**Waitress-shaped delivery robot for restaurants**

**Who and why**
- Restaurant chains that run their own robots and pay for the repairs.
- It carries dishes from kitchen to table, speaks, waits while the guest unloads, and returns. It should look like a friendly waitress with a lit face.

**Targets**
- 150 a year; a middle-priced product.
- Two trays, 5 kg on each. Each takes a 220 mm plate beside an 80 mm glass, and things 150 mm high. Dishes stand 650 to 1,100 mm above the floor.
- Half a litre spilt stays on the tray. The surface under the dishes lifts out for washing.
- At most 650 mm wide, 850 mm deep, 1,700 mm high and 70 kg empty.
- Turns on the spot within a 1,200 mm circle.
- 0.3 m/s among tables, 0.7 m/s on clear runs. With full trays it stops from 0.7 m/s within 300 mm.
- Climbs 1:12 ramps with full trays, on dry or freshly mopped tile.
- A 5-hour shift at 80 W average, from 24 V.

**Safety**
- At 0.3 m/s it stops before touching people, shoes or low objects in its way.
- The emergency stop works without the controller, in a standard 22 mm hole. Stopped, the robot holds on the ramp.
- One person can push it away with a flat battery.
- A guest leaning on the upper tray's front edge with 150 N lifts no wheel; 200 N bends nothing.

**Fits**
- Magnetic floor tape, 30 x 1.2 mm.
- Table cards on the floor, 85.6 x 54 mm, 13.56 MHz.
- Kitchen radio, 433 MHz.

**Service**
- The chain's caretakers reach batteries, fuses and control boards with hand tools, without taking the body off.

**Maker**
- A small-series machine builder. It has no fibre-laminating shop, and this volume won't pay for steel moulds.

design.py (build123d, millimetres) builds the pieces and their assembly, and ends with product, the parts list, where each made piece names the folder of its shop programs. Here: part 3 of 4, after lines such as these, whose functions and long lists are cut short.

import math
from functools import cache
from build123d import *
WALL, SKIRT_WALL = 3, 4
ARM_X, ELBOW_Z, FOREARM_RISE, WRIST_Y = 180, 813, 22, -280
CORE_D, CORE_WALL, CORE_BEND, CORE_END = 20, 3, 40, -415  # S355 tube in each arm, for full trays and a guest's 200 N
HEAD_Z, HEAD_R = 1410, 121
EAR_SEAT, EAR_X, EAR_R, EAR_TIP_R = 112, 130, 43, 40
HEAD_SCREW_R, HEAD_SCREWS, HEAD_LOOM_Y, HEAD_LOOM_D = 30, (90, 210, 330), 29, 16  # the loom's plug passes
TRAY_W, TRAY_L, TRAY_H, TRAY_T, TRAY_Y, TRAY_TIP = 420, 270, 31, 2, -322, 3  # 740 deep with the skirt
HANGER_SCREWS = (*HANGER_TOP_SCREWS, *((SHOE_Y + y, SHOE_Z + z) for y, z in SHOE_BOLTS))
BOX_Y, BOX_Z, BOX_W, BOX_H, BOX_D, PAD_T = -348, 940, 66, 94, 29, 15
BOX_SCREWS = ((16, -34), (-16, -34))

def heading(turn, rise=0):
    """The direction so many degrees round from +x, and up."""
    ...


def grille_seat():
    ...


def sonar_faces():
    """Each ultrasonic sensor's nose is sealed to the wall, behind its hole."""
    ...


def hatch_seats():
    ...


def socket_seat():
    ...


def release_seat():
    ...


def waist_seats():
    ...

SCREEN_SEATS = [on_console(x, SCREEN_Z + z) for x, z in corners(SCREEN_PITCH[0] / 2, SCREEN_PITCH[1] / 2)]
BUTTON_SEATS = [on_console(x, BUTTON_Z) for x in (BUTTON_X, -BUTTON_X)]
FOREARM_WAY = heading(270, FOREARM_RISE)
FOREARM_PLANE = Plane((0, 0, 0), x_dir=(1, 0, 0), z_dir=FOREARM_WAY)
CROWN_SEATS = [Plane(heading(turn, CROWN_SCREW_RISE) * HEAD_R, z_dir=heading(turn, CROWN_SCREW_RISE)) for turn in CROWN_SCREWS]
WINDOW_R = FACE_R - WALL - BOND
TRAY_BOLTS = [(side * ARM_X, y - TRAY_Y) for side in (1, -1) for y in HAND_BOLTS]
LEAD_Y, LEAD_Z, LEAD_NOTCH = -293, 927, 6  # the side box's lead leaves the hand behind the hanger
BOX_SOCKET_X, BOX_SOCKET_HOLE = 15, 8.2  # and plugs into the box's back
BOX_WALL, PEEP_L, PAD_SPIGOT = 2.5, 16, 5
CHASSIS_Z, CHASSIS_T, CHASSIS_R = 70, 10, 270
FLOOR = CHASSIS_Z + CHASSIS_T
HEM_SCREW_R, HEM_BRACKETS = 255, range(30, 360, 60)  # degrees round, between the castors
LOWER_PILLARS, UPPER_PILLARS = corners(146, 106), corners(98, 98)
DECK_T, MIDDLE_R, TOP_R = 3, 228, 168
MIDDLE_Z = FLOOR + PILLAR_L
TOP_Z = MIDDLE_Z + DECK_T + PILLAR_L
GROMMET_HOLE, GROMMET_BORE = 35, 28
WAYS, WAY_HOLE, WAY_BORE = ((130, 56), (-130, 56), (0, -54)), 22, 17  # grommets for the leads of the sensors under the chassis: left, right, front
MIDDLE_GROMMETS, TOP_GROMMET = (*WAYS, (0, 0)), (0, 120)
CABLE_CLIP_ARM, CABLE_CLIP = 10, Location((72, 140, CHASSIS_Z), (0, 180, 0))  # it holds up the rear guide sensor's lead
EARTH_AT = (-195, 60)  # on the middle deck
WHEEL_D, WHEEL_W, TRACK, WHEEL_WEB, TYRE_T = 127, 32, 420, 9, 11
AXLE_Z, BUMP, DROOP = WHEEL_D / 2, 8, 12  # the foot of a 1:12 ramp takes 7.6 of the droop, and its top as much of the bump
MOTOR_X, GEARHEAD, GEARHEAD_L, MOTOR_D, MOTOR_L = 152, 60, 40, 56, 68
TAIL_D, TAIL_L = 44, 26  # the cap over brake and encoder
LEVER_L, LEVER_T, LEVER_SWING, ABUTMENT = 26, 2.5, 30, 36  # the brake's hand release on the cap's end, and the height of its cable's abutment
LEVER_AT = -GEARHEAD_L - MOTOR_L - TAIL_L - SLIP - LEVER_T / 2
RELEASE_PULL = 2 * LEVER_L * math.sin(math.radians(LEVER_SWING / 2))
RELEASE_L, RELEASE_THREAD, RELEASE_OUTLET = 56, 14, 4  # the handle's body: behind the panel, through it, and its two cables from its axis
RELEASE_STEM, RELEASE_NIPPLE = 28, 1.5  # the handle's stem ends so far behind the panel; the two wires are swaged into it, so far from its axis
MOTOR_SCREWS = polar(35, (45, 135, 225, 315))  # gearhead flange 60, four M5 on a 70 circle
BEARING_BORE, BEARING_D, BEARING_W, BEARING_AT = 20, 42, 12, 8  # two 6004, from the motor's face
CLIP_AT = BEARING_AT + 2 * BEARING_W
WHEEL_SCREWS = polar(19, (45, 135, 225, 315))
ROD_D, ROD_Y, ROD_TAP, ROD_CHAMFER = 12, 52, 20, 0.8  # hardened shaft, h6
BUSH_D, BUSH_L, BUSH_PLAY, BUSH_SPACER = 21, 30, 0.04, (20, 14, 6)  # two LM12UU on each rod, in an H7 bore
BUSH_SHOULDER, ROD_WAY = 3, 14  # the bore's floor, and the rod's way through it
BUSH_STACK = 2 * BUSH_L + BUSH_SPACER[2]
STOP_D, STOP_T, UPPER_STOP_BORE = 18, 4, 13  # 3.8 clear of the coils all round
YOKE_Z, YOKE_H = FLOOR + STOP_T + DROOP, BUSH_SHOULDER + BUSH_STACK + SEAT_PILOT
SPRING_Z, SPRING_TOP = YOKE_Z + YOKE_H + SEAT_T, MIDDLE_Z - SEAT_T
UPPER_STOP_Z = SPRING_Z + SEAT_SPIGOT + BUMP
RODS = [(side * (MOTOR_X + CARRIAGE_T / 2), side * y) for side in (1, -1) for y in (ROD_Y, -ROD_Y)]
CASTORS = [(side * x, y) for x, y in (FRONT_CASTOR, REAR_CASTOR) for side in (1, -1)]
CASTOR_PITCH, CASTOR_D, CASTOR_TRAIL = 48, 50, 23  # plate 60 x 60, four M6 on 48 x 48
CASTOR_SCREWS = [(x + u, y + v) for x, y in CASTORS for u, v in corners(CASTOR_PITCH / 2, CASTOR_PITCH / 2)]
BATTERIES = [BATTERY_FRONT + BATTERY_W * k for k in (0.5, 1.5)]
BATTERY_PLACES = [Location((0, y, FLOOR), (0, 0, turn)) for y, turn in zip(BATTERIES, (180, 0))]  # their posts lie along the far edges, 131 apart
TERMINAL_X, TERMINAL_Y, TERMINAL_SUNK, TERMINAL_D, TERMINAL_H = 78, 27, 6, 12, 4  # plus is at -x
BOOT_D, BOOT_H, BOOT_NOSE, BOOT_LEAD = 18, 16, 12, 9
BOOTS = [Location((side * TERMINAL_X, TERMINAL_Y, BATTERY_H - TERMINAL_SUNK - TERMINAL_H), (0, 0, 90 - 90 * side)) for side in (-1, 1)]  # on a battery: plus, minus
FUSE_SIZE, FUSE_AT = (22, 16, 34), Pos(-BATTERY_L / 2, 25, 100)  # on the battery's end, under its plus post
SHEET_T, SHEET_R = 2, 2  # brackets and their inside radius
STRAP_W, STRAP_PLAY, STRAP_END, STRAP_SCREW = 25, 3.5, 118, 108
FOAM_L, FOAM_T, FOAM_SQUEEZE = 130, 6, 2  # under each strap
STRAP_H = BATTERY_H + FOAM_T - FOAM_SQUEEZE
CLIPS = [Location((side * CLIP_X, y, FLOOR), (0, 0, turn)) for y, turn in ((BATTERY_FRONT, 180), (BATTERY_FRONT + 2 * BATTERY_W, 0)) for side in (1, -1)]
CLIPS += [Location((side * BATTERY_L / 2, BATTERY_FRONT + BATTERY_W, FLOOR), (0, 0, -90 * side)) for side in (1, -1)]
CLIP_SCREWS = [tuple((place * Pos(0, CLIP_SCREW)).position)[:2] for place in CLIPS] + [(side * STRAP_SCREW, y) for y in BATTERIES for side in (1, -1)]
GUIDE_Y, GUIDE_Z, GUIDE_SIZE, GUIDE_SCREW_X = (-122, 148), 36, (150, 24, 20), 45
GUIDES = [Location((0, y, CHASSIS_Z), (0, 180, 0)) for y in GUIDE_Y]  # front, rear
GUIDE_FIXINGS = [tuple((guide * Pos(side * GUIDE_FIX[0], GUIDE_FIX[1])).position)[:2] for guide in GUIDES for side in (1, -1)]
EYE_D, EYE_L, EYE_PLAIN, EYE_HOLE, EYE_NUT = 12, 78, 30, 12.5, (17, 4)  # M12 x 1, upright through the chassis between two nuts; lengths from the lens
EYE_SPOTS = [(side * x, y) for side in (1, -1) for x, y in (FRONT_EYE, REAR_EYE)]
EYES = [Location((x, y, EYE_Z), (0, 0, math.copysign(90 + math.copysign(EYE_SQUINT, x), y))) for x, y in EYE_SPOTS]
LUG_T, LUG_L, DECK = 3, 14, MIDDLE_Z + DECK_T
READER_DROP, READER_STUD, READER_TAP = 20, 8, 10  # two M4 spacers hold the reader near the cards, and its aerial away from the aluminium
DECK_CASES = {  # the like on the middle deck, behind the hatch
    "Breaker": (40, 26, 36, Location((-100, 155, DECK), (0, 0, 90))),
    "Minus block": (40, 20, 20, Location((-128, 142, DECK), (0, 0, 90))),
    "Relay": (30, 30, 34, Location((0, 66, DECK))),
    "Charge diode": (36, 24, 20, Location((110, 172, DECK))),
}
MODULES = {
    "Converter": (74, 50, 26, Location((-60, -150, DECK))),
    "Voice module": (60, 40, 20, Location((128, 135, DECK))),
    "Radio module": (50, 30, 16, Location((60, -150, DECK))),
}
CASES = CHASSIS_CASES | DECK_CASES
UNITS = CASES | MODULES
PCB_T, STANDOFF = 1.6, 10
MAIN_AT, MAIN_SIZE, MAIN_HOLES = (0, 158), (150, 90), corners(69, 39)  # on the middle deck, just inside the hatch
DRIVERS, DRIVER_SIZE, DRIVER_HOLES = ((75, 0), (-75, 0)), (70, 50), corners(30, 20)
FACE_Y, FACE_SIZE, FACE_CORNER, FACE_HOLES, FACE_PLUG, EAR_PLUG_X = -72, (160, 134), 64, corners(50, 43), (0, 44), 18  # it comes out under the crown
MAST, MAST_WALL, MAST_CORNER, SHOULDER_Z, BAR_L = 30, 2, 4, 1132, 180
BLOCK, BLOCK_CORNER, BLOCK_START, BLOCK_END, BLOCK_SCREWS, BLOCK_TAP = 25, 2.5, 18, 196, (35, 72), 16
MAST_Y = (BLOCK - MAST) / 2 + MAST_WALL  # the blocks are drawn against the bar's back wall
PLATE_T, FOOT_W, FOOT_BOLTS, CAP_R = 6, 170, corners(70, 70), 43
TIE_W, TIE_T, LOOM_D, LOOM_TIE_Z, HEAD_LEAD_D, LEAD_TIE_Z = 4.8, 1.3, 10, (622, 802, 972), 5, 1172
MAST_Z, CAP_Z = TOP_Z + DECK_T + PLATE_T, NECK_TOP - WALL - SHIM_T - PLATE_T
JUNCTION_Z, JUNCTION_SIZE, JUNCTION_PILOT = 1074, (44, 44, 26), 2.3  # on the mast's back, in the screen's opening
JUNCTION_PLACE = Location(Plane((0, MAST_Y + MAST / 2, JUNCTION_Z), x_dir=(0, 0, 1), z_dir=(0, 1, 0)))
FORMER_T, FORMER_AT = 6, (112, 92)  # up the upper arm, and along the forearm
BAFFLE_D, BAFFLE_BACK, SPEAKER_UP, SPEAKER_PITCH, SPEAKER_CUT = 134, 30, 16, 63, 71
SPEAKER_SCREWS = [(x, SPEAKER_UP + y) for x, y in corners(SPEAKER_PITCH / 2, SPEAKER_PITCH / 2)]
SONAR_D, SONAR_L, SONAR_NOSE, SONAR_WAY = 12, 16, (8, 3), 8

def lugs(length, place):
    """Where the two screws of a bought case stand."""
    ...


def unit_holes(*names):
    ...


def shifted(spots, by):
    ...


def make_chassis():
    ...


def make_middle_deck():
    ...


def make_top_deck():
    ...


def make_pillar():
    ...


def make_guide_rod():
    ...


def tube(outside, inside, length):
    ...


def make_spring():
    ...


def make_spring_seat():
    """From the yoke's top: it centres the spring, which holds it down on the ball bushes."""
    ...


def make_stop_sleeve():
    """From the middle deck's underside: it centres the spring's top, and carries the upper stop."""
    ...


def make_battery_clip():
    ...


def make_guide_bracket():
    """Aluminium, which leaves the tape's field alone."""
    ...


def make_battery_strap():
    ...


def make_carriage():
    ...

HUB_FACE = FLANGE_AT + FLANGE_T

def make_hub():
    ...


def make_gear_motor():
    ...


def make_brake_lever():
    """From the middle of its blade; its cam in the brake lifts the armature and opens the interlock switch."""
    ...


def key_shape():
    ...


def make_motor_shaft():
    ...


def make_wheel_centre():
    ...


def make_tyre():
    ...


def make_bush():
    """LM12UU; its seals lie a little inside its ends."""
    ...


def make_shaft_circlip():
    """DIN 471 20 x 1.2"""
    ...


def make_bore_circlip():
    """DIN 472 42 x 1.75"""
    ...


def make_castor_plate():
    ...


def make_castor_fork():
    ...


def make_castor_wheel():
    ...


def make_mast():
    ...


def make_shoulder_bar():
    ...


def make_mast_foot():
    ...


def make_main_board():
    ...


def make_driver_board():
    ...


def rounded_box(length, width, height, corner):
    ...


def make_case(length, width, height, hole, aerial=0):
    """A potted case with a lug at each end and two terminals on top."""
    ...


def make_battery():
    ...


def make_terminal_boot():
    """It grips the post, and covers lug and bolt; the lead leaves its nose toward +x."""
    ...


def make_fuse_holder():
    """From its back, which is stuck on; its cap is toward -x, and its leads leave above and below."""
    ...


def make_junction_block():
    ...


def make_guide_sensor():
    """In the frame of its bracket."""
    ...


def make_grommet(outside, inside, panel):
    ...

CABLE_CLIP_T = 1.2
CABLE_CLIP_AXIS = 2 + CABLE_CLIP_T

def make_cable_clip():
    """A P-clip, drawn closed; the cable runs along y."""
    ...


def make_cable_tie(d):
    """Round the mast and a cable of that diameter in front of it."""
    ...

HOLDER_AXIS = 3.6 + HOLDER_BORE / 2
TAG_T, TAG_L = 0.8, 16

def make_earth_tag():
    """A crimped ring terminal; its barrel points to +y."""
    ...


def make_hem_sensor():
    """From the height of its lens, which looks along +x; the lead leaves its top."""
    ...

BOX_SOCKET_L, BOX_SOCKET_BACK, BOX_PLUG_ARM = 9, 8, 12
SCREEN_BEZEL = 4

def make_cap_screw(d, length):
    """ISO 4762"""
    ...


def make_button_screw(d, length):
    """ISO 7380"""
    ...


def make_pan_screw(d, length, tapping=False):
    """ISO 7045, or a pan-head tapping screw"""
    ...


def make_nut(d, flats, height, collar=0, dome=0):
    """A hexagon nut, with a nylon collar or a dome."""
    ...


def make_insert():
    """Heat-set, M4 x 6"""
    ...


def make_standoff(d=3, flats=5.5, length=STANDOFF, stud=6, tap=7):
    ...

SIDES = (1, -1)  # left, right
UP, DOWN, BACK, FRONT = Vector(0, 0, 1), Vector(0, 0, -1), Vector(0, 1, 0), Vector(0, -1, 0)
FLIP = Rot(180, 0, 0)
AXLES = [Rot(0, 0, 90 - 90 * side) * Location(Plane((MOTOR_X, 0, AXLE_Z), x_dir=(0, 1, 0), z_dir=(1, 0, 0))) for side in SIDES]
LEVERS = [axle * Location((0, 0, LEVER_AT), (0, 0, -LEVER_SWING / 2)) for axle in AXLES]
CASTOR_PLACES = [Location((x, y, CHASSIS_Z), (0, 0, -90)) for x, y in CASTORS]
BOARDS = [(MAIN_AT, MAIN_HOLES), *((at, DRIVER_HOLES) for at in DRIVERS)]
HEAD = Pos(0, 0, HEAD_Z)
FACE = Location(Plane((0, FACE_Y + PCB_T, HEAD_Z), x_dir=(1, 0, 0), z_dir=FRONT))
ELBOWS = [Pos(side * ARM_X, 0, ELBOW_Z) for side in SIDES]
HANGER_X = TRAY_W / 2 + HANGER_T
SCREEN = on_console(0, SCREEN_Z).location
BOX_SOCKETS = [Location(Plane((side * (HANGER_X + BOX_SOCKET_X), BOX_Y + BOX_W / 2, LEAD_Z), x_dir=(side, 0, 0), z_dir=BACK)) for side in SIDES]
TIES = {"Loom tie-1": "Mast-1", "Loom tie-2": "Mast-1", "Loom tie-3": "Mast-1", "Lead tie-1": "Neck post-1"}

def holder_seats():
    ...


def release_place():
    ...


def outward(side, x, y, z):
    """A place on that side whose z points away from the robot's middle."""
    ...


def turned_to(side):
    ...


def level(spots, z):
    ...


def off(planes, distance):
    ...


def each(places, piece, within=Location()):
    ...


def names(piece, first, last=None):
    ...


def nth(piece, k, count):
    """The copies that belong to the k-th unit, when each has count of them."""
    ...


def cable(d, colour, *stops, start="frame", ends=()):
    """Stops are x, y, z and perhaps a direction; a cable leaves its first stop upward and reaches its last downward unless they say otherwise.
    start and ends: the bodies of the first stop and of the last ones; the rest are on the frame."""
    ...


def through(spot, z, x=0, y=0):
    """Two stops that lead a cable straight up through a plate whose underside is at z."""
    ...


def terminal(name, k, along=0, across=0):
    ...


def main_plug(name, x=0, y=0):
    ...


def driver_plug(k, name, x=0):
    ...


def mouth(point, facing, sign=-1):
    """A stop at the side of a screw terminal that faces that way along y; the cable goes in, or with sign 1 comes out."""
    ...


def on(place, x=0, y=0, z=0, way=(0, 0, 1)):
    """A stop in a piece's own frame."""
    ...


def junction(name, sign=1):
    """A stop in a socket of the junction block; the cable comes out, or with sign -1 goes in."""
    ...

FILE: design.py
def wiring():
    left, right, front, centre = MIDDLE_GROMMETS
    grille, inward = grille_seat().location, (0, 0, -1)
    post = lambda k, pole: [on(BATTERY_PLACES[k] * BOOTS[pole], x, 0, z, (1, 0, rise)) for x, z, rise in ((-5, TERMINAL_H + 2, 0.5), (BOOT_NOSE, BOOT_LEAD, 0))]
    fuse = lambda k, end: on(BATTERY_PLACES[k] * FUSE_AT, -FUSE_SIZE[0] + 7, 0, end * FUSE_SIZE[2] / 2, inward)
    socket = lambda x, y: on(socket_seat().location, x, y, -SKIRT_WALL - 7.7)
    rise = lambda way, x, y: [(way[0] + x, way[1] + y, z, UP) for z in (CHASSIS_Z - 3, FLOOR + 20, MIDDLE_Z - 12, DECK + 12)]  # through chassis and middle deck
    clipped = [on(CABLE_CLIP, 0, y, CABLE_CLIP_AXIS, FRONT) for y in (5, -5)]
    held = lambda turn: [on(plane.location, 0, 1.9 * heading(turn).X, 1.9 * heading(turn).Y - HOLDER_AXIS, (1, 0, 0)) for plane in holder_seats()]
    tied = lambda d, z: (0, MAST_Y + MAST / 2 + d / 2, z, UP)
    cables = [
        # each battery's own leads, bolted on and booted at the bench: plus through its fuse; they plug in at each side of the pack
        *(cable(4, "red", *post(k, 0), (*fuse(k, 1)[:2], FLOOR + 148, DOWN), fuse(k, 1)) for k in (0, 1)),
        cable(4, "red", fuse(0, -1), terminal("Link socket", -1, 3, 3)),
        cable(4, "black", *post(1, 1), (114, 212, 222), terminal("Link socket", 1, -3, 3)),
        cable(4, "blue", terminal("Link socket", -1, -4, -3), (139, 152, 119, BACK), terminal("Link socket", 1, 4, -3)),
        cable(4, "red", fuse(1, -1), terminal("Pack socket", 1, 0, -3)),
        cable(4, "black", *post(0, 1), (-112, 103, 222), terminal("Pack socket", -1, 0, -3)),
        # protection, relay and supply of the main board
        cable(4, "red", terminal("Pack socket", 1, 0, 3), (-162, 116, 196), *through(right, MIDDLE_Z, -7, 6), (-122, 105, 348), terminal("Breaker", -1)),
        cable(4, "black", terminal("Pack socket", -1, 0, 3), (-161, 104, 172), *through(right, MIDDLE_Z, -10, 0), (-138, 92, 330), terminal("Minus block", -1, -4, 2)),
        cable(4, "red", terminal("Breaker", 1, -4), (-62, 122, 380), terminal("Relay", -1)),
        cable(3, "red", terminal("Breaker", 1, 4, 3), (-88, 204, 330), (-60, 220, 300), mouth(main_plug("supply", -2.5), 1)),
        cable(3, "black", terminal("Minus block", 1, 4, 2), (-114, 198, 330), (-62, 228, 305), mouth(main_plug("supply", 2.5), 1)),
        cable(3, "black", terminal("Minus block", 1, -4, 3), (-160, 136, 316), (-192, 104, 288), (EARTH_AT[0], EARTH_AT[1] + TAG_L, DECK + 1.8, FRONT)),  # bond to the frame
        cable(4, "grey", main_plug("relay"), (3, 104, 304, FRONT), (0, terminal("Relay", 0)[1] + UNITS["Relay"][1] / 2, DECK + 24, FRONT)),
        # charger
        cable(3, "red", terminal("Charge diode", 1), (52, 186, 415), socket(-3, 2)),
        cable(3, "red", terminal("Charge diode", -1), (0, 168, 385), terminal("Breaker", 1, 2, -3)),
        cable(3, "black", terminal("Minus block", 1, 1, -2), (-66, 176, 415), socket(3, 2)),
        cable(3, "yellow", main_plug("charger"), (-10, 190, 405), socket(0, -3)),
        # converter and modules
        cable(4, "orange", main_plug("converter"), (-30, 50, 400), (-38, -90, 370), terminal("Converter", 1)),
        cable(4, "white", main_plug("radio"), (-52, 110, 395), (-10, -10, 425), (36, -105, 372), terminal("Radio module", -1)),
        cable(4, "white", main_plug("voice"), (90, 157, 328), terminal("Voice module", -1)),
        # the skirt's leads run along its wall, and plug in at the hatch
        cable(3, "black", on(grille, 25, SPEAKER_UP, -BAFFLE_BACK - 30, (1, 0, 0)), *held(90), (128, 172, 385), terminal("Voice module", 1)),
        *(cable(3, "green", *(on(face.location, z=-z, way=inward) for z in (SONAR_L, BAFFLE_BACK - 4)), on(grille, 62, -62 - 6 * k, -BAFFLE_BACK - 22 - 8 * k, (1, -0.3, 0.1)), *held(210 + 120 * k), (84, 203 - 8 * k, 400 + 6 * k), main_plug("sonar", 6 * k - 3)) for k, face in enumerate(sonar_faces())),
        # body loom to the junction block, and on from there
        cable(LOOM_D, "black", main_plug("loom"), *through(TOP_GROMMET, TOP_Z), tied(LOOM_D, LOOM_TIE_Z[0] - 10), *(tied(LOOM_D, z + 10) for z in LOOM_TIE_Z), junction("loom", -1)),
        cable(5, "grey", junction("screen"), (8, 58, 1054), (36, 56, 1032), (64, 50, 1056), on(SCREEN, -66, -10, -26)),
        cable(4, "blue", junction("power"), (42, 26, 1040), (40, 32, 1008), on(BUTTON_SEATS[0].location, z=-37)),
        cable(4, "yellow", junction("stop"), (-42, 24, 1040), (-40, 26, 1010), on(BUTTON_SEATS[1].location, z=-47)),
        cable(HEAD_LEAD_D, "black", junction("head"), tied(HEAD_LEAD_D, LEAD_TIE_Z - 4), tied(HEAD_LEAD_D, LEAD_TIE_Z + 4), (20, 15, 1208), (22, -14, 1238), (0, -HEAD_LOOM_Y, 1278, UP), (0, -HEAD_LOOM_Y, 1317, UP), (0, -25, 1422), on(FACE, *FACE_PLUG)),
        # guide sensors and card reader
        cable(4, "black", on(GUIDES[0], z=CHASSIS_Z - GUIDE_Z, way=(0, 1, 0)), (-2, -84, 38, BACK), *rise(front, 0, 3), (-6, -12, 362), (-16, 80, 360), main_plug("front guide")),
        cable(4, "black", on(GUIDES[1], z=CHASSIS_Z - GUIDE_Z, way=(0, 1, 0)), (12, 165, 48, (1, 0, 0.8)), (52, 164, 59, (1, -0.1, 0.15)), *clipped, (74, 98, 56), (104, 50, 46, (1, -0.2, 0)), *rise(left, 0, -5), (88, 76, 338), main_plug("rear guide")),
        cable(3, "grey", (-UNITS["Card reader"][0] / 2, 52, 54 - READER_DROP, (-1, 0, 0)), (-108, 51, 47, (-1, 0, 0)), *rise(right, 0, -5), (-88, 76, 338), main_plug("reader")),
    ]
    for k, side in enumerate(SIDES):
        name, axle, way = ("left", "right")[k], AXLES[k], MIDDLE_GROMMETS[k]
        front_eye, rear_eye = (on(eye, z=EYE_L) for eye in EYES[2 * k:2 * k + 2])
        tail, lane = -GEARHEAD_L - MOTOR_L, CORE_D / 2 + 5
        arm = lambda s, way=FOREARM_WAY: (*(Vector(side * (ARM_X + lane), 0, ELBOW_Z) + FOREARM_WAY * s), way)
        supply, pad_x = driver_plug(k, "supply")[0], side * (HANGER_X + BOX_D - PAD_SPIGOT)
        pull = lambda x, z: on(release_place(), -side * x, 0, -z, inward)
        bowden = [pull(RELEASE_OUTLET, RELEASE_L), (side * 4 - 46, 62, 382 - side * 4), *((centre[0], centre[1] + side * 10.5, MIDDLE_Z + z, DOWN) for z in (16, -12)), (side * 14, side * 38, 180, DOWN), on(axle, LEVER_L, ABUTMENT, LEVER_AT, (0, -1, 0))]
        cables += [
            # a pair of leads to each driver
            cable(3, "red", terminal("Relay", 1, 0, 5 * side), (supply / 2.2, 58, 326), (supply - 8, 48, 302), mouth(driver_plug(k, "supply", -2.5), 1)),
            cable(3, "black", terminal("Minus block", -1, 3 - 6 * k, -3), (-116, 82, 324 - 10 * k), *([(-20, 42, 334), (56, 44, 314)], [(-88, 42, 294)])[k], mouth(driver_plug(k, "supply", 2.5), 1)),
            # motor, and its brake and encoder, with a bow for the suspension's travel
            cable(5, "red", on(axle, 0, MOTOR_D / 2 + 6, tail + 12, (0, 1, 0)), (side * 72, -18, 175, UP), *through(centre, MIDDLE_Z, side * 6, -5), (side * 30 - 8, -40, 320), (driver_plug(k, "motor")[0] - side * 8, -52, 296), mouth(driver_plug(k, "motor"), -1), start=f"{name} carriage"),
            cable(5, "grey", on(axle, 0, TAIL_D / 2 + 6, tail - TAIL_L / 2, (0, 1, 0)), (side * 48, 16, 185, UP), *through(centre, MIDDLE_Z, side * 6, 5), (side * 42, -4, 330), driver_plug(k, "tail"), start=f"{name} carriage"),
            cable(5, "white", main_plug(f"{name} driver"), (side * 58 + 8, 70, 348), driver_plug(k, "control")),
            # the brake's hand release: the Bowden cable's sheath, between the handle's body and the motor's abutment, and the wire in it, from the handle's stem to the lever
            cable(5, "black", *bowden, ends=[f"{name} carriage"]),
            cable(1.5, "grey", pull(RELEASE_NIPPLE, RELEASE_STEM), *bowden, on(LEVERS[k], LEVER_L, 4, way=(0.2, -1, 0)), start="release handle", ends=[f"{name} carriage", f"{name} brake lever"]) | {"finish": "stainless steel"},
            # obstacle sensors
            cable(4, "black", front_eye, (side * 16, -145, 175), *through(front, MIDDLE_Z, side * 3.5, -3), (side * 42, -10, 372), (side * 78, 105, 385), main_plug(f"{name} eyes", y=-3)),
            cable(4, "black", rear_eye, (side * 118, 198, 136), (side * 124, 130, 170), (side * 126, 76, 218), *through(way, MIDDLE_Z, side * 2, 2), (side * 107, 119, 369), main_plug(f"{name} eyes", y=3)),
            # side box: through the arm and out at the wrist, to the socket in its back
            cable(4, "black", junction(f"{name} arm"), (side * 100, 23, 1108), (side * 165, 19, 1128, (side, 0, -0.2)), (side * (ARM_X + lane), 8, 1067), (side * (ARM_X + lane), 0, 982, DOWN), (side * (ARM_X + lane), 0, 877, DOWN),
                  arm(65), arm(260), (side * (ARM_X + lane), WRIST_Y + 6, LEAD_Z - 1, FRONT), (side * (HANGER_X + BOX_SOCKET_X - BOX_PLUG_ARM), LEAD_Y, LEAD_Z, (side, 0, 0))),
            cable(2, "black", on(BOX_SOCKETS[k], 1.6, 0, -BOX_SOCKET_BACK, inward), (pad_x, BOX_Y + 15, LEAD_Z, (side, 0, 0))),
            cable(3, "grey", (side * (HANGER_X + 12), BOX_Y - BOX_W / 2 + PEEP_L - 1, BOX_Z + 10, BACK), on(BOX_SOCKETS[k], -1.6, 0, -BOX_SOCKET_BACK)),
            *(cable(1.4, colour, on(FACE, side * EAR_PLUG_X + x, FACE_PLUG[1], way=inward), (side * 60, -15, HEAD_Z + 15 + x), (side * (EAR_X - 9.5), 0, HEAD_Z + 4 * x, (side, 0, 0))) for colour, x in (("red", 1.25), ("black", -1.25))),
        ]
    return cables


# ---------------------------------------------------------------- order of assembly
def put(copies, way=UP, travel=60):
    return {"put": [copies] if isinstance(copies, str) else copies, "from": [round(v, 4) for v in Vector(way)], "travel": travel}


def built(name, steps, way=UP, travel=60):
    """A group that is built aside, and the step that puts it in."""
    return [{"group": name, "steps": steps}, put(f"@{name}", way, travel)]


def one_by_one(piece, first, planes, sign=1, travel=30):
    return [put(f"{piece}-{first + k}", plane.z_dir * sign, travel) for k, plane in enumerate(planes)]


def drive_steps(k):
    out, name = Vector(SIDES[k], 0, 0), ("left", "right")[k]
    steps = [put(nth("Carriage", k, 1)), *(put(nth(piece, k, 2), UP, YOKE_H + 5) for piece in ("Lower bush", "Bush spacer", "Upper bush", "Spring seat"))]
    steps += [put([f"Bearing outer ring-{i}", f"Bearing inner ring-{i}"], out, 40) for i in (2 * k + 1, 2 * k + 2)]
    steps += [put(nth("Bore circlip", k, 1), out, 20), put(nth("Hub", k, 1), out), put(nth("Shaft circlip", k, 1), -out, 20)]
    steps += built(f"{name} motor", [put(nth("Gear motor", k, 1) + nth("Motor shaft", k, 1) + nth("Brake lever", k, 1)), put(nth("Key", k, 1), BACK * SIDES[k], 10)], -out, 40)
    steps += [put(nth("Motor screw", k, 4), -out, 140), put(nth("Wheel centre", k, 1) + nth("Tyre", k, 1), out, 30), put(nth("Wheel screw", k, 4), out, 40)]
    return built(f"{name} drive", [*steps, put(nth("Guide rod", k, 2), UP, 110), put(nth("Lower stop", k, 2), DOWN, 10)], UP, 300)


def arm_strips(k):
    return nth("Upper arm strip", k, 1) + nth("Mirrored arm strip", k, 1) + nth("Forearm strip", k, 2)


def arm_steps(k):
    out, name = Vector(SIDES[k], 0, 0), ("Left", "Right")[k]
    steps = [put(nth("Shoulder block", k, 1)), put(nth("Arm core", k, 1), DOWN, 30), put(nth("Nut bar", k, 1), FRONT, 80), put(nth("Arm former", k, 2), -out, 50)]
    steps += [put(f"{name} arm inner-1", -out, 200), put(arm_strips(k), out, 50), put(f"{name} arm outer-1", out), put(nth("Elbow cup", k, 1), -FOREARM_WAY), put(f"{name} hand-1", FRONT, 160)]
    return built(f"{name} arm", steps, out, 160)


def tray_steps():
    steps = []
    for k, name in enumerate(("Lower", "Upper")):
        steps.append(built(f"{name} tray", [put(f"{name} tray-1"), put(nth("Tray rail", k, 2)), put(nth("Rail screw", k, 4), DOWN, 20)], Vector(-1, 0, 0), 30))
    boxes = []
    for k, name in enumerate(("Left", "Right")):
        out = Vector(SIDES[k], 0, 0)
        boxes += built(f"{name} box", [put(f"{name} side box-1"), put(nth("Box insert", k, 2), -out, 15), put(nth("Box socket", k, 1), BACK, 20), put(nth("Box socket nut", k, 1), FRONT, 10), put(nth("Tray sensor", k, 1), FRONT, 20), put(nth("Touch pad", k, 1), out, 20)], out, 20)
        boxes += [put(nth("Box screw", k, 2), -out, 20), put(nth("Box plug", k, 1), BACK, 10)]
    screws = [[put(nth("Hanger screw", k, 4), (side, 0, 0), 20), {"put": nth("Hanger nut", k, 4), "path": [[-30 * side, 0, 0], [0, 0, 30], [0, -260, 0]]}] for k, side in enumerate(SIDES)]
    hangers = [built(f"hanger {k + 1}", [put(nth("Hanger shoe", k, 1)), put(nth("Hanger", k, 1), UP, 25), put(nth("Shoe screw", k, 2), (-side, 0, 0), 25)], (side, 0, 0), 30) for k, side in enumerate(SIDES)]
    rack = [*hangers[0], *steps[0], *steps[1], *screws[0], *hangers[1], *screws[1]]
    return [{"group": "trays", "steps": rack}, {"put": ["@trays"], "path": [[0, 0, 5], [0, -260, 0]]}, put(names("Tray bolt", 1, 4)), *boxes, put(names("Tray mat", 1, 2), UP, 35), put(names("Tray liner", 1, 2), UP, 45)]

def assembly_order():
    case = lambda name, way=UP: [put(f"{name}-1", way), put(nth("Case screw", list(CASES).index(name), 2), way, 50)]
    modules = [step for k, name in enumerate(MODULES) for step in (put(f"{name}-1"), put(nth("Module screw", k, 2), UP, 80))]
    pcb = lambda k, copy: [put(nth("Standoff", k, 4), UP, 20), put(copy, UP, 20), put(nth("Board screw", k, 4), UP, 20)]
    order = [put("Chassis-1"), put(names("Chassis grommet", 1, len(WAYS)), UP, 20)]
    order += [put([f"Castor {part}-{k + 1}" for part in ("plate", "fork", "wheel")], DOWN) for k in range(len(CASTORS))] + [put(names("Castor screw", 1, len(CASTOR_SCREWS)), DOWN, 80)]
    order += [put("Cable clip-1", DOWN), put("Cable clip screw-1", DOWN)]
    for k in range(len(GUIDES)):
        order += built(f"guide {k + 1}", [put(nth("Guide bracket", k, 1)), put(nth("Guide sensor", k, 1), FRONT, 20), put(nth("Guide screw", k, 2), BACK, 20)], DOWN)
    for k in range(len(EYES)):
        upper, lower = nth("Hem sensor nut", k, 2)
        order += [*built(f"eye {k + 1}", [put(nth("Hem sensor", k, 1)), put(upper, UP, 15)], UP, 90), put(lower, DOWN, 70)]
    order += [put(names("Bracket screw", 1, len(GUIDE_FIXINGS)), DOWN), put(names("Reader spacer", 1, 2), DOWN), *case("Card reader", DOWN), *case("Link socket"), *case("Pack socket")]
    order += [put(names("Battery clip", 1, 6)), put(names("Clip screw", 1, 6))]
    for k, side in enumerate(SIDES):
        order += built(f"battery {k + 1}", [put(nth("Battery", k, 1)), put(nth("Fuse holder", k, 1), (side, 0, 0), 20), put(nth("Terminal boot", k, 2), UP, 20)])
    for k in (1, 2):
        order += built(f"strap {k}", [put(f"Battery strap-{k}"), put(f"Strap foam-{k}", DOWN, 180)], UP, 180)
    order += [put(names("Clip screw", 7, 10), UP, 180), *drive_steps(0), *drive_steps(1), put(names("Rod screw", 1, 4), DOWN), put(names("Spring", 1, 4), UP, 150)]
    for k in range(1, len(RODS) + 1):
        order += built(f"sleeve {k}", [put(f"Stop sleeve-{k}"), put(f"Upper stop-{k}", DOWN, 10)], UP, 100)
    order += [put(names("Pillar", 1, 4)), put(names("Pillar screw", 1, 4), DOWN)]
    deck = [put("Middle deck-1"), put(names("Grommet", 1, 4), UP, 15), *pcb(0, "Main board-1"), *pcb(1, "Driver board-1"), *pcb(2, "Driver board-2"), *modules, *(step for name in DECK_CASES for step in case(name))]
    order += built("middle deck", [*deck, put("Earth tag-1"), put("Earth screw-1"), put(names("Pillar", 5, 8)), put(names("Pillar screw", 5, 8), DOWN)])
    order += [put(names("Pillar screw", 9, 12)), put(names("Rod screw", 5, 8))]
    mast = built("mast", [put("Mast foot-1"), put("Mast-1"), put("Shoulder bar-1"), put("Neck post-1"), put("Mast cap-1")])
    order += built("top deck", [put("Top deck-1"), put("Grommet-5", UP, 15), *mast, put(names("Foot bolt", 1, 4)), put(names("Foot nut", 1, 4), DOWN, 20), put("Junction block-1", BACK), put(names("Plug screw", 1, 2), BACK, 50)])
    order += [put(names("Pillar screw", 13, 16)), *({"put": [tie], "in_place": "tied"} for tie in TIES)]

    inward, socket = -grille_seat().z_dir, socket_seat().z_dir
    baffle = built("baffle", [put("Baffle-1"), *one_by_one("Ultrasonic sensor", 1, sonar_faces()), put("Loudspeaker-1", inward), put(names("Shell screw", 12, 15), inward)], inward, 40)
    strips = [put(nth("Skirt strip", k, 1), (-side, 0, 0), 20) for k, side in enumerate(SIDES)]
    holders = one_by_one("Lead holder", 1, holder_seats(), -1, 20)
    back = built("skirt back", [put("Skirt back-1"), *one_by_one("Screw boss", 1, hatch_seats(), -1), *holders[1:], put("Charging socket-1", -socket, 30), put("Socket nut-1", socket, 20)], BACK, 320)
    order += built("skirt", [put("Skirt front-1"), *baffle, holders[0], *strips, put("Skirt ring-1", BACK, 300), put("Belt-1", BACK, 130), *one_by_one("Waist insert", 1, waist_seats()), *back], UP, 1320)
    order += built("hem", [put("Hem band-1"), *(put(nth("Hem bracket", k, 1), -heading(turn), 20) for k, turn in enumerate(HEM_BRACKETS))], DOWN)
    order += [put(names("Hem screw", 1, len(HEM_BRACKETS)), DOWN), put(names("Skirt screw", 1, 4), DOWN)]
    release = release_seat().z_dir
    order += [put("Release body-1", -release, 250), put("Release nut-1", release, 20), put("Release handle-1", release), put("Hatch-1", BACK), *one_by_one("Shell screw", 1, hatch_seats())]

    buttons = [put(["Stop button body-1", "Stop button head-1"], BACK, 30), put("Stop button contacts-1", FRONT, 30), put("Power button-1", BACK, 50), put("Power button nut-1", FRONT, 40)]
    order += built("torso", [put("Torso back-1"), put(names("Screw boss", 5, 8), FRONT, 30), *buttons, put("Torso strip-1", (-1, 0, 0), 20), put("Mirrored torso strip-1", (1, 0, 0), 20), put("Torso front-1", FRONT)], UP, 450)
    order += [*one_by_one("Waist screw", 1, waist_seats()), *arm_steps(0), *arm_steps(1), put(names("Shoulder washer", 1, 4), BACK, 110), put(names("Shoulder screw", 1, 4), BACK, 110)]
    order += [put(["Screen-1", "Screen glass-1"], BACK, 40), put(names("Shell screw", 5, 8), BACK, 30), put("Neck shim-1"), put("Neck-1", UP, 100), put("Bow tie-1", UP, 110)]

    face = built("face", [put("Face board-1"), put(names("Board post", 1, 4), FRONT, 30), put(names("Face screw", 1, 4), BACK, 20)], BACK, 110)
    head = [put("Face band-1"), put("Window-1", BACK, 130), *face, *built("back band", [put("Back band-1"), *one_by_one("Screw boss", 9, CROWN_SEATS, -1)], BACK)]
    for k, side in enumerate(SIDES):
        head += built(f"ear {k + 1}", [put(nth("Ear", k, 1)), put(nth("Ear speaker", k, 1), (-side, 0, 0), 25)], (side, 0, 0), 30)
    order += [*built("head", [*head, put("Chin-1", DOWN)]), put(names("Head screw", 1, 3), UP, 220), put("Crown-1"), *one_by_one("Shell screw", 9, CROWN_SEATS)]
    return order + tray_steps()


# ---------------------------------------------------------------- pieces
WHITE, ORANGE, TAN, GREY = "white paint", "#e8701c paint", "#f5c78c paint", "dark grey paint"
STEEL, TURNING_STEEL, SHEET_ALUMINIUM = "mild steel S235", "free-cutting steel 11SMnPb30", "aluminium 5052-H32"
MADE = {
    ("ABS", WHITE): "Skirt front, Skirt back, Hem band, Hatch, Left arm outer, Left arm inner, Right arm outer, Right arm inner, Face band, Back band",
    ("ABS", ORANGE): "Torso front, Torso back, Crown, Chin",
    ("ABS", "white plastic"): "Arm former, Skirt strip, Torso strip, Mirrored torso strip, Upper arm strip, Mirrored arm strip, Forearm strip",
    ("acrylic", "#151c68 clear"): "Window",
    ("PA12", WHITE): "Neck, Elbow cup, Left hand, Right hand, Ear, Left side box, Right side box",
    ("PA12", ORANGE): "Belt",
    ("PA12", "#b80c12 paint"): "Bow tie",
    ("PA12", "grey plastic"): "Baffle, Screw boss, Board post, Hem bracket, Spring seat, Stop sleeve",
    ("PP", "#f5c78c plastic"): "Tray liner",
    (SHEET_ALUMINIUM, TAN): "Upper tray, Lower tray",
    (SHEET_ALUMINIUM, "aluminium"): "Guide bracket, Neck shim",
    ("aluminium 6061-T6", "aluminium"): "Chassis, Carriage, Hanger, Hanger shoe",
    ("stainless steel 304", "stainless steel"): "Tray rail",
    ("silicone", "dark grey rubber"): "Tray mat",
    (STEEL, "zinc steel"): "Middle deck, Top deck, Skirt ring, Battery clip, Battery strap",
    (STEEL, GREY): "Mast foot, Mast, Shoulder bar, Neck post, Mast cap, Shoulder block, Nut bar",
    ("structural steel S355", GREY): "Arm core",
    (TURNING_STEEL, "zinc steel"): "Pillar",
    ("steel C45", "blackened steel"): "Hub",
    ("hardened shaft steel", "ground steel"): "Guide rod",
    ("spring steel", "blackened steel"): "Spring",
    ("FR4", "green plastic"): "Main board, Driver board",
    ("FR4", "#18248c plastic"): "Face board",
}
STANDARD = {  # machine screws without a lock nut are bought with a nylon locking patch
    "ISO4762 M4x10": "Case screw, Bracket screw, Guide screw, Earth screw, Cable clip screw", "ISO4762 M5x10": "Clip screw", "ISO4762 M5x12": "Hem screw", "ISO4762 M5x16": "Wheel screw", "ISO4762 M5x50": "Motor screw",
    "ISO4762 M6x10": "Castor screw", "ISO4762 M6x16": "Skirt screw, Shoulder screw", "ISO4762 M6x20": "Rod screw", "ISO4762 M8x20": "Pillar screw, Foot bolt",
    "ISO7380 M4x10": "Rail screw, Waist screw", "ISO7380 M4x12": "Box screw, Shoe screw", "ISO7380 M5x12": "Hanger screw", "ISO7380 M5x16": "Head screw", "ISO7380 M5x25": "Tray bolt",
    "ISO7045 M3x6": "Board screw, Module screw", "TAPPING 3.5x16": "Shell screw", "TAPPING 2.9x9.5": "Face screw, Plug screw",
    "ISO7040 M8": "Foot nut", "DIN1587 M5": "Hanger nut", "INSERT M4x6": "Waist insert, Box insert",
    "BEARING 6004": "Bearing inner ring, Bearing outer ring",
}


def thread(male, d, pitch, start, end):
    return {"male": male, "d": d, "pitch": pitch, "from": list(start), "to": list(end)}


def unit(name, material, finish, grams, *threads, **more):
    return {"bought": name, "material": material, "finish": finish, "grams": grams} | ({"threads": list(threads)} if threads else {}) | more


def bought_units():
    motor = "planetary gear motor 60 mm, 24 V 40 W, 27:1, 110 rpm, 2.8 N m, with Hall encoder and spring-applied brake 0.1 N m, 24 V 4 W, with hand release and its switch"
    release = "twist-lock T-handle control, M10 x 1 panel thread, with two Bowden cables"
    wheel, castor = "drive wheel 127 x 32, polyurethane on an aluminium centre", "swivel castor, top plate 60 x 60, 50 x 20 rubber, 40 kg"
    stop, power = "emergency stop switch for a 22 mm hole, mushroom 40, twist release, 2 NC", "latching power button for a 22 mm hole, 24 V 5 A"
    screen, socket, eye = "touch screen 7 inch, serial, 12 V 4 W", "round charging socket M16, 3 shrouded female contacts, 7 A", "infrared distance switch M12, side view, narrow beam of 3 degrees to 0.8 m, 5 V, PNP, normally closed"
    pack, box = unit("battery socket, 2 keyed and shrouded poles, 45 A", "PA6", "red plastic", 35), "panel socket M8, 4 poles, keyed, with its nut"
    bush, black = unit("linear ball bush 12 x 21 x 30, standard, 410 N", "bearing steel", "ground steel", 32), "black plastic"
    guide_z, tie = CHASSIS_Z - GUIDE_Z, unit("cable tie 4.8 x 200, nylon, 220 N", "PA6", black, 1.4, flexible=True)
    return {
        "Gear motor": unit(motor, "steel", "dark grey paint", 1500), "Motor shaft": unit(motor, "steel", "steel", 40), "Brake lever": unit(motor, "steel", "zinc steel", 9),
        "Release body": unit(release, "zinc", "nickel", 60, thread(True, 10, 1, (0, 0, 0), (0, 0, RELEASE_THREAD))), "Release handle": unit(release, "PA6", "red plastic", 25),
        "Release nut": unit(release, "brass", "nickel", 3, thread(False, 10, 1, (0, 0, 0), (0, 0, 4))),
        "Key": unit("round-ended key 3 x 3 x 16 to DIN 6885", "steel", "steel", 1),
        "Wheel centre": unit(wheel, "aluminium", "aluminium", 290), "Tyre": unit(wheel, "TPU", "dark grey rubber", 150),
        "Upper bush": bush, "Lower bush": bush, "Bush spacer": unit("aluminium spacer 14 x 20 x 6", "aluminium", "aluminium", 2.6),
        "Upper stop": unit("rubber washer 13 x 18 x 4", "rubber", "black rubber", 0.6), "Lower stop": unit("rubber washer 12 x 18 x 4", "rubber", "black rubber", 1),
        "Shaft circlip": unit("shaft circlip DIN 471 20 x 1.2, groove 19 x 1.3", "spring steel", "blackened spring steel", 1.3, flexible=True),
        "Bore circlip": unit("bore circlip DIN 472 42 x 1.75, groove 44.5 x 1.85", "spring steel", "blackened spring steel", 5.4, flexible=True),
        "Castor plate": unit(castor, "zinc steel", "zinc steel", 86), "Castor fork": unit(castor, "zinc steel", "zinc steel", 93), "Castor wheel": unit(castor, "rubber", "black rubber", 33),
        "Battery": unit("sealed lead-acid battery 12 V 22 Ah, 181 x 77 x 167", "ABS", black, 6300),
        "Guide sensor": unit("magnetic tape guide sensor, 24 V, output 0.5 to 4.5 V on the tape and 0 off it", "ABS", "blue plastic", 130, *(thread(False, 4, 0.7, (x, 0, guide_z), (x, -9, guide_z)) for x in (GUIDE_SCREW_X, -GUIDE_SCREW_X))),
        "Card reader": unit("RFID card reader 13.56 MHz, 5 V, serial, 108 x 78 x 28", "ABS", black, 120),
        "Reader spacer": unit("nickel-plated brass spacer M4 x 20 with a stud of 8", "brass", "nickel", 7, thread(True, 4, 0.7, (0, 0, 0), (0, 0, -READER_STUD)), thread(False, 4, 0.7, (0, 0, READER_DROP), (0, 0, READER_DROP - READER_TAP))),
        "Terminal boot": unit("insulating boot for an M5 battery terminal", "rubber", "red rubber", 3, flexible=True),
        "Fuse holder": unit("in-line blade fuse holder with cap and adhesive pad, fuse 15 A 32 V", "PA6", black, 15),
        "Link socket": pack, "Pack socket": pack,
        "Breaker": unit("thermal circuit breaker 10 A 32 V, manual reset", "PA6", "red plastic", 50),
        "Charge diode": unit("blocking diode module, Schottky 10 A 60 V, potted on an insulated base", "aluminium", black, 30),
        "Relay": unit("power relay, coil 24 V, contact 30 A", "PA6", black, 45),
        "Minus block": unit("distribution block, 8 ways, 30 A", "PA6", "blue plastic", 45),
        "Earth tag": unit("crimp ring lug 1.5 mm2, M4, 16 long", "copper", "tin", 1),
        "Converter": unit("DC-DC converter 24 V to 12 V 3 A, potted", "aluminium", "aluminium", 180),
        "Voice module": unit("voice playback module with amplifier, 12 V 10 W, serial", "ABS", "grey plastic", 60),
        "Radio module": unit("radio modem 433 MHz, 5 V, serial", "ABS", "blue plastic", 40),
        "Junction block": unit("passive distribution block, 24-pole inlet and six sockets, each coded differently, 5 A", "PA6", "green plastic", 55),
        "Grommet": unit("rubber grommet for a 35 mm hole, 35 x 28, 3 mm panel", "rubber", "black rubber", 5, flexible=True),
        "Chassis grommet": unit("rubber grommet for a 22 mm hole, 22 x 17, 10 mm panel", "rubber", "black rubber", 4, flexible=True),
        "Cable clip": unit("nylon P-clip 4 mm, 10 wide, M4, black", "PA6", black, 0.55, flexible=True), "Loom tie": tie, "Lead tie": tie,
        "Lead holder": unit("self-adhesive cable holder for 8 mm, nylon", "PA6", black, 0.8),
        "Strap foam": unit("self-adhesive foam strip 25 x 6, EPDM", "foam", "black rubber", 3),
        "Shoulder washer": unit("heavy washer DIN 7349 M6, 17 x 3", "mild steel", "zinc steel", 4.6),
        "Standoff": unit("brass board spacer M3 x 10 with a stud of 6", "brass", "brass", 2, thread(True, 3, 0.5, (0, 0, 0), (0, 0, -6)), thread(False, 3, 0.5, (0, 0, STANDOFF), (0, 0, STANDOFF - 7))),
        "Loudspeaker": unit("loudspeaker 3 inch with a square frame, 8 ohm, 10 W", "zinc steel", black, 178),
        "Ear speaker": unit("flat loudspeaker 40 mm, 32 ohm, 1 W", "zinc steel", black, 10),
        "Ultrasonic sensor": unit("MEMS ultrasonic range sensor 12 mm, 85 kHz, 4 mm port, 5 V, 60 degrees, 0.3 to 5 m", "ABS", black, 3),
        "Hem sensor": unit(eye, "PA6", black, 15, thread(True, EYE_D, 1, (0, 0, EYE_PLAIN), (0, 0, EYE_L))), "Hem sensor nut": unit(eye, "PA6", black, 1, thread(False, EYE_D, 1, (0, 0, 0), (0, 0, EYE_NUT[1]))),
        "Tray sensor": unit("infrared distance sensor, right-angle case, 5 V, output to 3.2 V", "ABS", black, 6),
        "Touch pad": unit("capacitive touch button panel, lit, 5 V, open-collector output", "ABS", "#2a2a2c plastic", 70),
        "Box socket": unit(box, "brass", "nickel", 5, thread(True, 8, 0.5, (0, 0, 0), (0, 0, -BOX_SOCKET_BACK)), thread(True, 8, 1, (0, 0, 3), (0, 0, BOX_SOCKET_L))),
        "Box socket nut": unit(box, "brass", "nickel", 1, thread(False, 8, 0.5, (0, 0, 0), (0, 0, 3))),
        "Box plug": unit("angled cable plug M8, 4 poles, keyed, with a coupling nut", "PA6", black, 4, thread(False, 8, 1, (0, 0, 4), (0, 0, BOX_SOCKET_L))),
        "Charging socket": unit(socket, "zinc", "nickel", 12, thread(True, 16, 1, (0, 0, 0), (0, 0, 11.5))), "Socket nut": unit(socket, "brass", "nickel", 1.4, thread(False, 16, 1, (0, 0, 0), (0, 0, 2))),
        "Screen": unit(screen, "ABS", black, 300), "Screen glass": unit(screen, "glass", "#1c2c78 plastic", 50),
        "Stop button body": unit(stop, "PA6", "yellow plastic", 14, thread(True, 22, 1.5, (0, 0, -0.5), (0, 0, -13))), "Stop button head": unit(stop, "PA6", "red plastic", 14),
        "Stop button contacts": unit(stop, "PA6", "grey plastic", 32, thread(False, 22, 1.5, (0, 0, -WALL), (0, 0, -13))),
        "Power button": unit(power, "stainless steel 304", "stainless steel", 34, thread(True, 22, 1, (0, 0, 0), (0, 0, -16))), "Power button nut": unit(power, "brass", "nickel", 5, thread(False, 22, 1, (0, 0, 0), (0, 0, 3))),
    }


def all_pieces():
    pieces = {name: {"folder": name.lower().replace(" ", "_"), "material": material, "finish": finish} for (material, finish), listed in MADE.items() for name in listed.split(", ")}
    return pieces | {name: {"bought": size} | ({"finish": "zinc steel"} if "7380" in size else {}) for size, listed in STANDARD.items() for name in listed.split(", ")} | bought_units()


def all_joins():
    pairs = lambda firsts, seconds, how: [[a, b, how] for a in firsts for b in seconds]
    chain = ["Mast foot-1", "Mast-1", "Shoulder bar-1", "Neck post-1", "Mast cap-1"]
    joins = [[a, b, "weld"] for a, b in zip(chain, chain[1:])]  # MIG fillets, in a jig
    joins += pairs(["Skirt back-1", "Baffle-1"], ["Skirt front-1"], "glue") + pairs(["Skirt ring-1", "Belt-1"], ["Skirt front-1", "Skirt back-1"], "glue")
    joins += pairs(names("Screw boss", 1, 4), ["Skirt back-1"], "glue") + pairs(["Torso front-1", *names("Screw boss", 5, 8)], ["Torso back-1"], "glue") + pairs(names("Screw boss", 9, 11), ["Back band-1"], "glue")
    joins += pairs(["Back band-1", "Window-1"], ["Face band-1"], "glue") + pairs(["Chin-1", "Ear-1", "Ear-2"], ["Face band-1", "Back band-1"], "glue") + pairs(names("Board post", 1, 4), ["Window-1"], "glue")
    joins += pairs(names("Ultrasonic sensor", 1, 2), ["Baffle-1"], "glue") + pairs(names("Waist insert", 1, 3), ["Belt-1"], "press")
    joins += pairs(names("Skirt strip", 1, 2), ["Skirt front-1", "Skirt back-1"], "glue") + pairs(["Torso strip-1", "Mirrored torso strip-1"], ["Torso front-1", "Torso back-1"], "glue")
    joins += pairs(names("Hem bracket", 1, len(HEM_BRACKETS)), ["Hem band-1"], "glue") + pairs(["Lead holder-1"], ["Skirt front-1"], "glue") + pairs(names("Lead holder", 2, 3), ["Skirt back-1"], "glue")
    joins += [["Bow tie-1", "Neck-1", "glue"], ["Tray mat-1", "Lower tray-1", "rests"], ["Tray mat-2", "Upper tray-1", "rests"]] + [[tie, tube, "tie"] for tie, tube in TIES.items()]
    for k in (1, 2):
        joins += [[f"Strap foam-{k}", f"Battery strap-{k}", "glue"], [f"Fuse holder-{k}", f"Battery-{k}", "glue"], [f"Tray liner-{k}", f"Tray mat-{k}", "rests"]] + pairs(nth("Terminal boot", k - 1, 2), [f"Battery-{k}"], "press")
    joins += [[f"{stop} stop-{i}", f"{carrier}-{i}", "glue"] for stop, carrier in (("Upper", "Stop sleeve"), ("Lower", "Guide rod")) for i in range(1, 5)]
    for k, name in enumerate(("Left", "Right")):
        one, shells, box = lambda piece: nth(piece, k, 1), [f"{name} arm inner-1", f"{name} arm outer-1"], [f"{name} side box-1"]
        joins += pairs(nth("Spring seat", k, 2), one("Carriage"), "rests") + pairs(nth("Bearing outer ring", k, 2), one("Carriage"), "press") + pairs(nth("Bearing inner ring", k, 2), one("Hub"), "press")
        joins += pairs(one("Arm core"), one("Shoulder block") + one("Nut bar"), "weld") + pairs(nth("Arm former", k, 2), shells + one("Arm core"), "glue") + [[*shells, "glue"]] + pairs(one("Elbow cup") + arm_strips(k), shells, "glue")
        joins += pairs(one("Ear speaker"), one("Ear"), "glue") + pairs(one("Touch pad") + one("Tray sensor"), box, "glue") + pairs(nth("Box insert", k, 2), box, "press")
    return joins


def mechanism():
    """Two sprung drive wheels, the hand release of their brakes, and four castors; neck and arms are fixed."""
    bodies, stops, springs, couples, drives, wheels = {"frame": ["Chassis-1"], "release handle": ["Release handle-1"]}, [], [], [], [], []
    at, axis = ([round(v, 4) for v in vector] for vector in (release_seat().origin, release_seat().z_dir))
    joints = [{"name": "brake release", "type": "slide", "on": "frame", "moves": "release handle", "at": at, "axis": axis, "range": [0, RELEASE_PULL], "holds_by": ["Release handle-1", "Release body-1"]}]
    for k, name in enumerate(("left", "right")):
        some = lambda counts: [copy for piece, count in counts.items() for copy in nth(piece, k, count)]
        carriage, wheel, lift, lever, rods = f"{name} carriage", f"{name} wheel", f"{name} suspension", f"{name} brake lever", RODS[2 * k:2 * k + 2]
        bodies[carriage] = some({"Carriage": 1, "Gear motor": 1, "Motor screw": 4, "Upper bush": 2, "Lower bush": 2, "Bush spacer": 2, "Spring seat": 2, "Bearing outer ring": 2, "Bore circlip": 1})
        bodies[lever] = some({"Brake lever": 1})
        bodies[wheel] = some({"Hub": 1, "Motor shaft": 1, "Key": 1, "Bearing inner ring": 2, "Shaft circlip": 1, "Wheel centre": 1, "Tyre": 1, "Wheel screw": 4})
        joints.append({"name": lift, "type": "slide", "on": "frame", "moves": carriage, "at": [rods[0][0], 0, YOKE_Z + YOKE_H / 2], "axis": [0, 0, 1], "range": [-DROOP, BUMP]})  # below 0 only in a dip of the floor
        joints.append({"name": wheel, "type": "hinge", "on": carriage, "moves": wheel, "at": [SIDES[k] * TRACK / 2, 0, AXLE_Z], "axis": [1, 0, 0]})
        joints.append({"name": lever, "type": "hinge", "on": carriage, "moves": lever, "at": [SIDES[k] * (MOTOR_X + LEVER_AT), 0, AXLE_Z], "axis": [SIDES[k], 0, 0], "range": [0, LEVER_SWING]})
        couples.append({"follows": lever, "drive": "brake release", "ratio": LEVER_SWING / RELEASE_PULL, "cable": True})
        stops += [{"joint": lift, "at": BUMP, "between": [f"Spring seat-{2 * k + 1}", f"Upper stop-{2 * k + 1}"]}, {"joint": lift, "at": -DROOP, "between": [f"Carriage-{k + 1}", f"Lower stop-{2 * k + 1}"]}]
        springs += [{"copy": copy, "from": [carriage, [x, y, SPRING_Z]], "to": ["frame", [x, y, SPRING_TOP]]} for copy, (x, y) in zip(nth("Spring", k, 2), rods)]
        drives.append({"joint": wheel, "by": some({"Gear motor": 1, "Motor shaft": 1}), "rated": 2.8, "peak": 4.0, "speed": 660, "brake": True})  # peak: at the driver's limit of 3.4 A
        wheels.append([wheel, f"Tyre-{k + 1}"])
    for k, (x, y) in enumerate(CASTORS, 1):
        fork, wheel = f"castor {k} swivel", f"castor {k} wheel"
        bodies |= {fork: [f"Castor fork-{k}"], wheel: [f"Castor wheel-{k}"]}
        joints.append({"name": fork, "type": "hinge", "on": "frame", "moves": fork, "at": [x, y, CHASSIS_Z], "axis": [0, 0, 1]})
        joints.append({"name": wheel, "type": "hinge", "on": fork, "moves": wheel, "at": [x, y + CASTOR_TRAIL, CASTOR_D / 2], "axis": [1, 0, 0]})
        wheels.append([wheel, f"Castor wheel-{k}"])
    return {"bodies": bodies, "joints": joints, "stops": stops, "springs": springs, "couples": couples, "drives": drives, "rolls": {"along": [0, -1, 0], "wheels": wheels}}


if __name__ == "__main__":
    top_top, grille = TOP_Z + DECK_T, grille_seat().location
    bearings = [axle * Pos(0, 0, BEARING_AT + k * BEARING_W) for axle in AXLES for k in (0, 1)]
    case_screws, module_screws = ([lug for length, *_, place in table.values() for lug in lugs(length, place)] for table in (CASES, MODULES))
    shoulder_screws = [Location((side * x, MAST_Y + MAST / 2, SHOULDER_Z), (-90, 0, 0)) for side in SIDES for x in BLOCK_SCREWS]
    case = {name: place * make_case(*size, 4.5 if name in CASES else 3.4, aerial=70 * (name == "Radio module")) for name, (*size, place) in UNITS.items()}
    standoffs = [Pos(x, y, DECK) for at, holes in BOARDS for x, y in shifted(holes, at)]
    posts = [FACE * Location((x, y, PCB_T), (0, 0, math.degrees(math.atan2(y, x)))) for x, y in FACE_HOLES]
    ears = [outward(side, EAR_SEAT, 0, HEAD_Z) for side in SIDES]
    formers = [elbow * plane.offset(at).location * turned_to(side) for side, elbow in zip(SIDES, ELBOWS) for plane, at in zip((Plane.XY, FOREARM_PLANE), FORMER_AT)]
    upper_arms = [elbow * turned_to(side) for side, elbow in zip(SIDES, ELBOWS)]
    forearms = [elbow * Rot(90 - FOREARM_RISE, 0, turn) * Rot(FOREARM_RISE - 90, 0, 0) for elbow in ELBOWS for turn in (0, 180)]
    tray_bolts = shifted(TRAY_BOLTS, (0, TRAY_Y))
    hanger_screws = [outward(side, HANGER_X, y, z) for side in SIDES for y, z in HANGER_SCREWS]
    box_screws = [outward(side, HANGER_X, BOX_Y + y, BOX_Z + z) * FLIP for side in SIDES for y, z in BOX_SCREWS]
    boxes = [Pos(side * HANGER_X, BOX_Y, BOX_Z) for side in SIDES]
    shell_screws = off(hatch_seats(), WALL + 0.1) + off(SCREEN_SEATS, SCREEN_BEZEL) + [HEAD * place for place in off(CROWN_SEATS, 0)] + [grille * Pos(x, y, -BAFFLE_BACK - 3) * FLIP for x, y in SPEAKER_SCREWS]
    bosses = off(hatch_seats(), -SKIRT_WALL - 0.05) + off(SCREEN_SEATS, -WALL) + [HEAD * place for place in off(CROWN_SEATS, WINDOW_R - HEAD_R + 0.1)]
    hem_brackets = [Rot(0, 0, turn) * Pos(HEM_SCREW_R, 0, CHASSIS_Z) for turn in HEM_BRACKETS]
    power, stop = (plane.location for plane in BUTTON_SEATS)
    m4_cap, m4_button, m6_cap, m8_cap = make_cap_screw(4, 10), make_button_screw(4, 10), make_cap_screw(6, 16), make_cap_screw(8, 20)
    m3_pan, small_tapper = make_pan_screw(3, 6), make_pan_screw(2.9, 9.5, tapping=True)
    bush, insert, long_button = make_bush(), make_insert(), make_button_screw(4, 12)

    assembly = Compound(children=[
        Pos(0, 0, CHASSIS_Z) * make_chassis(),  # Chassis-1
        *each(level(WAYS, CHASSIS_Z), make_grommet(WAY_HOLE, WAY_BORE, CHASSIS_T)),  # Chassis grommet
        CABLE_CLIP * make_cable_clip(),  # Cable clip-1
        CABLE_CLIP * Pos(CABLE_CLIP_ARM, 0, 2 * CABLE_CLIP_T) * m4_cap,  # Cable clip screw-1
        Pos(*EARTH_AT, DECK) * make_earth_tag(),  # Earth tag-1
        Pos(*EARTH_AT, DECK + TAG_T) * m4_cap,  # Earth screw-1
        *each(CASTOR_PLACES, make_castor_plate()),  # Castor plate
        *each(CASTOR_PLACES, make_castor_fork()),  # Castor fork
        *each(CASTOR_PLACES, make_castor_wheel()),  # Castor wheel
        *each(level(CASTOR_SCREWS, CHASSIS_Z - 2), make_cap_screw(6, 10), FLIP),  # Castor screw
        *each(GUIDES, make_guide_bracket()),  # Guide bracket
        *each(GUIDES, make_guide_sensor()),  # Guide sensor
        *each([guide * Location((side * GUIDE_SCREW_X, SHEET_T, CHASSIS_Z - GUIDE_Z), (-90, 0, 0)) for guide in GUIDES for side in SIDES], m4_cap),  # Guide screw
        *each(EYES, make_hem_sensor()),  # Hem sensor
        *each([place for x, y in EYE_SPOTS for place in (Pos(x, y, FLOOR), Pos(x, y, CHASSIS_Z) * FLIP)], make_nut(EYE_D, *EYE_NUT)),  # Hem sensor nut
        *each(level(GUIDE_FIXINGS, CHASSIS_Z - SHEET_T), m4_cap, FLIP),  # Bracket screw
        *each(AXLES, make_carriage()),  # Carriage
        *each(level(RODS, YOKE_Z + BUSH_SHOULDER), bush),  # Lower bush
        *each(level(RODS, YOKE_Z + BUSH_SHOULDER + BUSH_L), tube(*BUSH_SPACER)),  # Bush spacer
        *each(level(RODS, YOKE_Z + BUSH_SHOULDER + BUSH_STACK - BUSH_L), bush),  # Upper bush
        *each(level(RODS, YOKE_Z + YOKE_H), make_spring_seat()),  # Spring seat
        *each(bearings, tube(BEARING_D, 27.4, BEARING_W)),  # Bearing outer ring
        *each(bearings, tube(27, BEARING_BORE, BEARING_W)),  # Bearing inner ring
        *each(AXLES, make_bore_circlip(), Pos(0, 0, CLIP_AT)),  # Bore circlip
        *each(AXLES, make_hub()),  # Hub
        *each(AXLES, make_shaft_circlip(), Pos(0, 0, BEARING_AT - 1.2)),  # Shaft circlip
        *each(AXLES, make_gear_motor()),  # Gear motor
        *each(AXLES, make_motor_shaft()),  # Motor shaft
        *each(LEVERS, make_brake_lever()),  # Brake lever
        *each(AXLES, key_shape()),  # Key
        *each([axle * place for axle in AXLES for place in level(MOTOR_SCREWS, -GEARHEAD_L)], make_cap_screw(5, 50), FLIP),  # Motor screw
        *each(AXLES, make_wheel_centre()),  # Wheel centre
        *each(AXLES, make_tyre()),  # Tyre
        *each([axle * place for axle in AXLES for place in level(WHEEL_SCREWS, HUB_FACE + WHEEL_WEB)], make_cap_screw(5, 16)),  # Wheel screw
        *each(level(RODS, FLOOR), make_guide_rod()),  # Guide rod
        *each(level(RODS, FLOOR), tube(STOP_D, ROD_D, STOP_T)),  # Lower stop
        *each(level(RODS, UPPER_STOP_Z), tube(STOP_D, UPPER_STOP_BORE, STOP_T)),  # Upper stop
        *each(level(RODS, MIDDLE_Z), make_stop_sleeve(), FLIP),  # Stop sleeve
        *each(level(RODS, SPRING_Z), make_spring()),  # Spring
        *each([place * FLIP for place in level(RODS, CHASSIS_Z)] + level(RODS, DECK), make_cap_screw(6, 20)),  # Rod screw
        *each(BATTERY_PLACES, make_battery()),  # Battery
        *each([battery * place for battery in BATTERY_PLACES for place in BOOTS], make_terminal_boot()),  # Terminal boot
        *each(BATTERY_PLACES, make_fuse_holder(), FUSE_AT),  # Fuse holder
        *each([Pos(0, y, FLOOR) for y in BATTERIES], make_battery_strap()),  # Battery strap
        *each([Pos(0, y, FLOOR + STRAP_H - FOAM_T) for y in BATTERIES], rounded_box(FOAM_L, STRAP_W, FOAM_T, 1)),  # Strap foam
        *each(CLIPS, make_battery_clip()),  # Battery clip
        *each(level(CLIP_SCREWS, FLOOR + SHEET_T), make_cap_screw(5, 10)),  # Clip screw
        *each(level(LOWER_PILLARS, FLOOR) + level(UPPER_PILLARS, DECK), make_pillar()),  # Pillar
        *each([place * FLIP for place in level(LOWER_PILLARS, CHASSIS_Z) + level(UPPER_PILLARS, MIDDLE_Z)] + level(LOWER_PILLARS, DECK) + level(UPPER_PILLARS, top_top), m8_cap),  # Pillar screw
        Pos(0, 0, MIDDLE_Z) * make_middle_deck(),  # Middle deck-1
        Pos(0, 0, TOP_Z) * make_top_deck(),  # Top deck-1
        *each(level(MIDDLE_GROMMETS, MIDDLE_Z) + level([TOP_GROMMET], TOP_Z), make_grommet(GROMMET_HOLE, GROMMET_BORE, DECK_T)),  # Grommet
        *each(standoffs, make_standoff()),  # Standoff

        Pos(*MAIN_AT, DECK + STANDOFF) * make_main_board(),  # Main board-1
        *each(level(DRIVERS, DECK + STANDOFF), make_driver_board()),  # Driver board
        *each(standoffs, m3_pan, Pos(0, 0, STANDOFF + PCB_T)),  # Board screw
        *each(level(unit_holes("Card reader"), CHASSIS_Z), make_standoff(4, 7, READER_DROP, READER_STUD, READER_TAP), FLIP),  # Reader spacer
        case["Card reader"],  # Card reader-1
        case["Link socket"],  # Link socket-1
        case["Pack socket"],  # Pack socket-1
        case["Breaker"],  # Breaker-1
        case["Relay"],  # Relay-1
        case["Minus block"],  # Minus block-1
        case["Charge diode"],  # Charge diode-1
        *each(case_screws, m4_cap),  # Case screw
        case["Converter"],  # Converter-1
        case["Voice module"],  # Voice module-1
        case["Radio module"],  # Radio module-1
        *each(module_screws, m3_pan),  # Module screw
        JUNCTION_PLACE * make_junction_block(),  # Junction block-1
        *each(lugs(JUNCTION_SIZE[0], JUNCTION_PLACE), small_tapper),  # Plug screw
        *each([Pos(0, MAST_Y, z) for z in LOOM_TIE_Z], make_cable_tie(LOOM_D), Rot(0, 0, 180)),  # Loom tie
        Location((0, MAST_Y, LEAD_TIE_Z), (0, 0, 180)) * make_cable_tie(HEAD_LEAD_D),  # Lead tie-1
        Pos(0, 0, top_top) * make_mast_foot(),  # Mast foot-1
        *each(level(FOOT_BOLTS, MAST_Z), m8_cap),  # Foot bolt
        *each(level(FOOT_BOLTS, TOP_Z), make_nut(8, 13, 6.8, collar=2.4), FLIP),  # Foot nut
        Pos(0, MAST_Y, MAST_Z) * make_mast(),  # Mast-1
        Location((-BAR_L / 2, MAST_Y, SHOULDER_Z), (0, 90, 0)) * make_shoulder_bar(),  # Shoulder bar-1
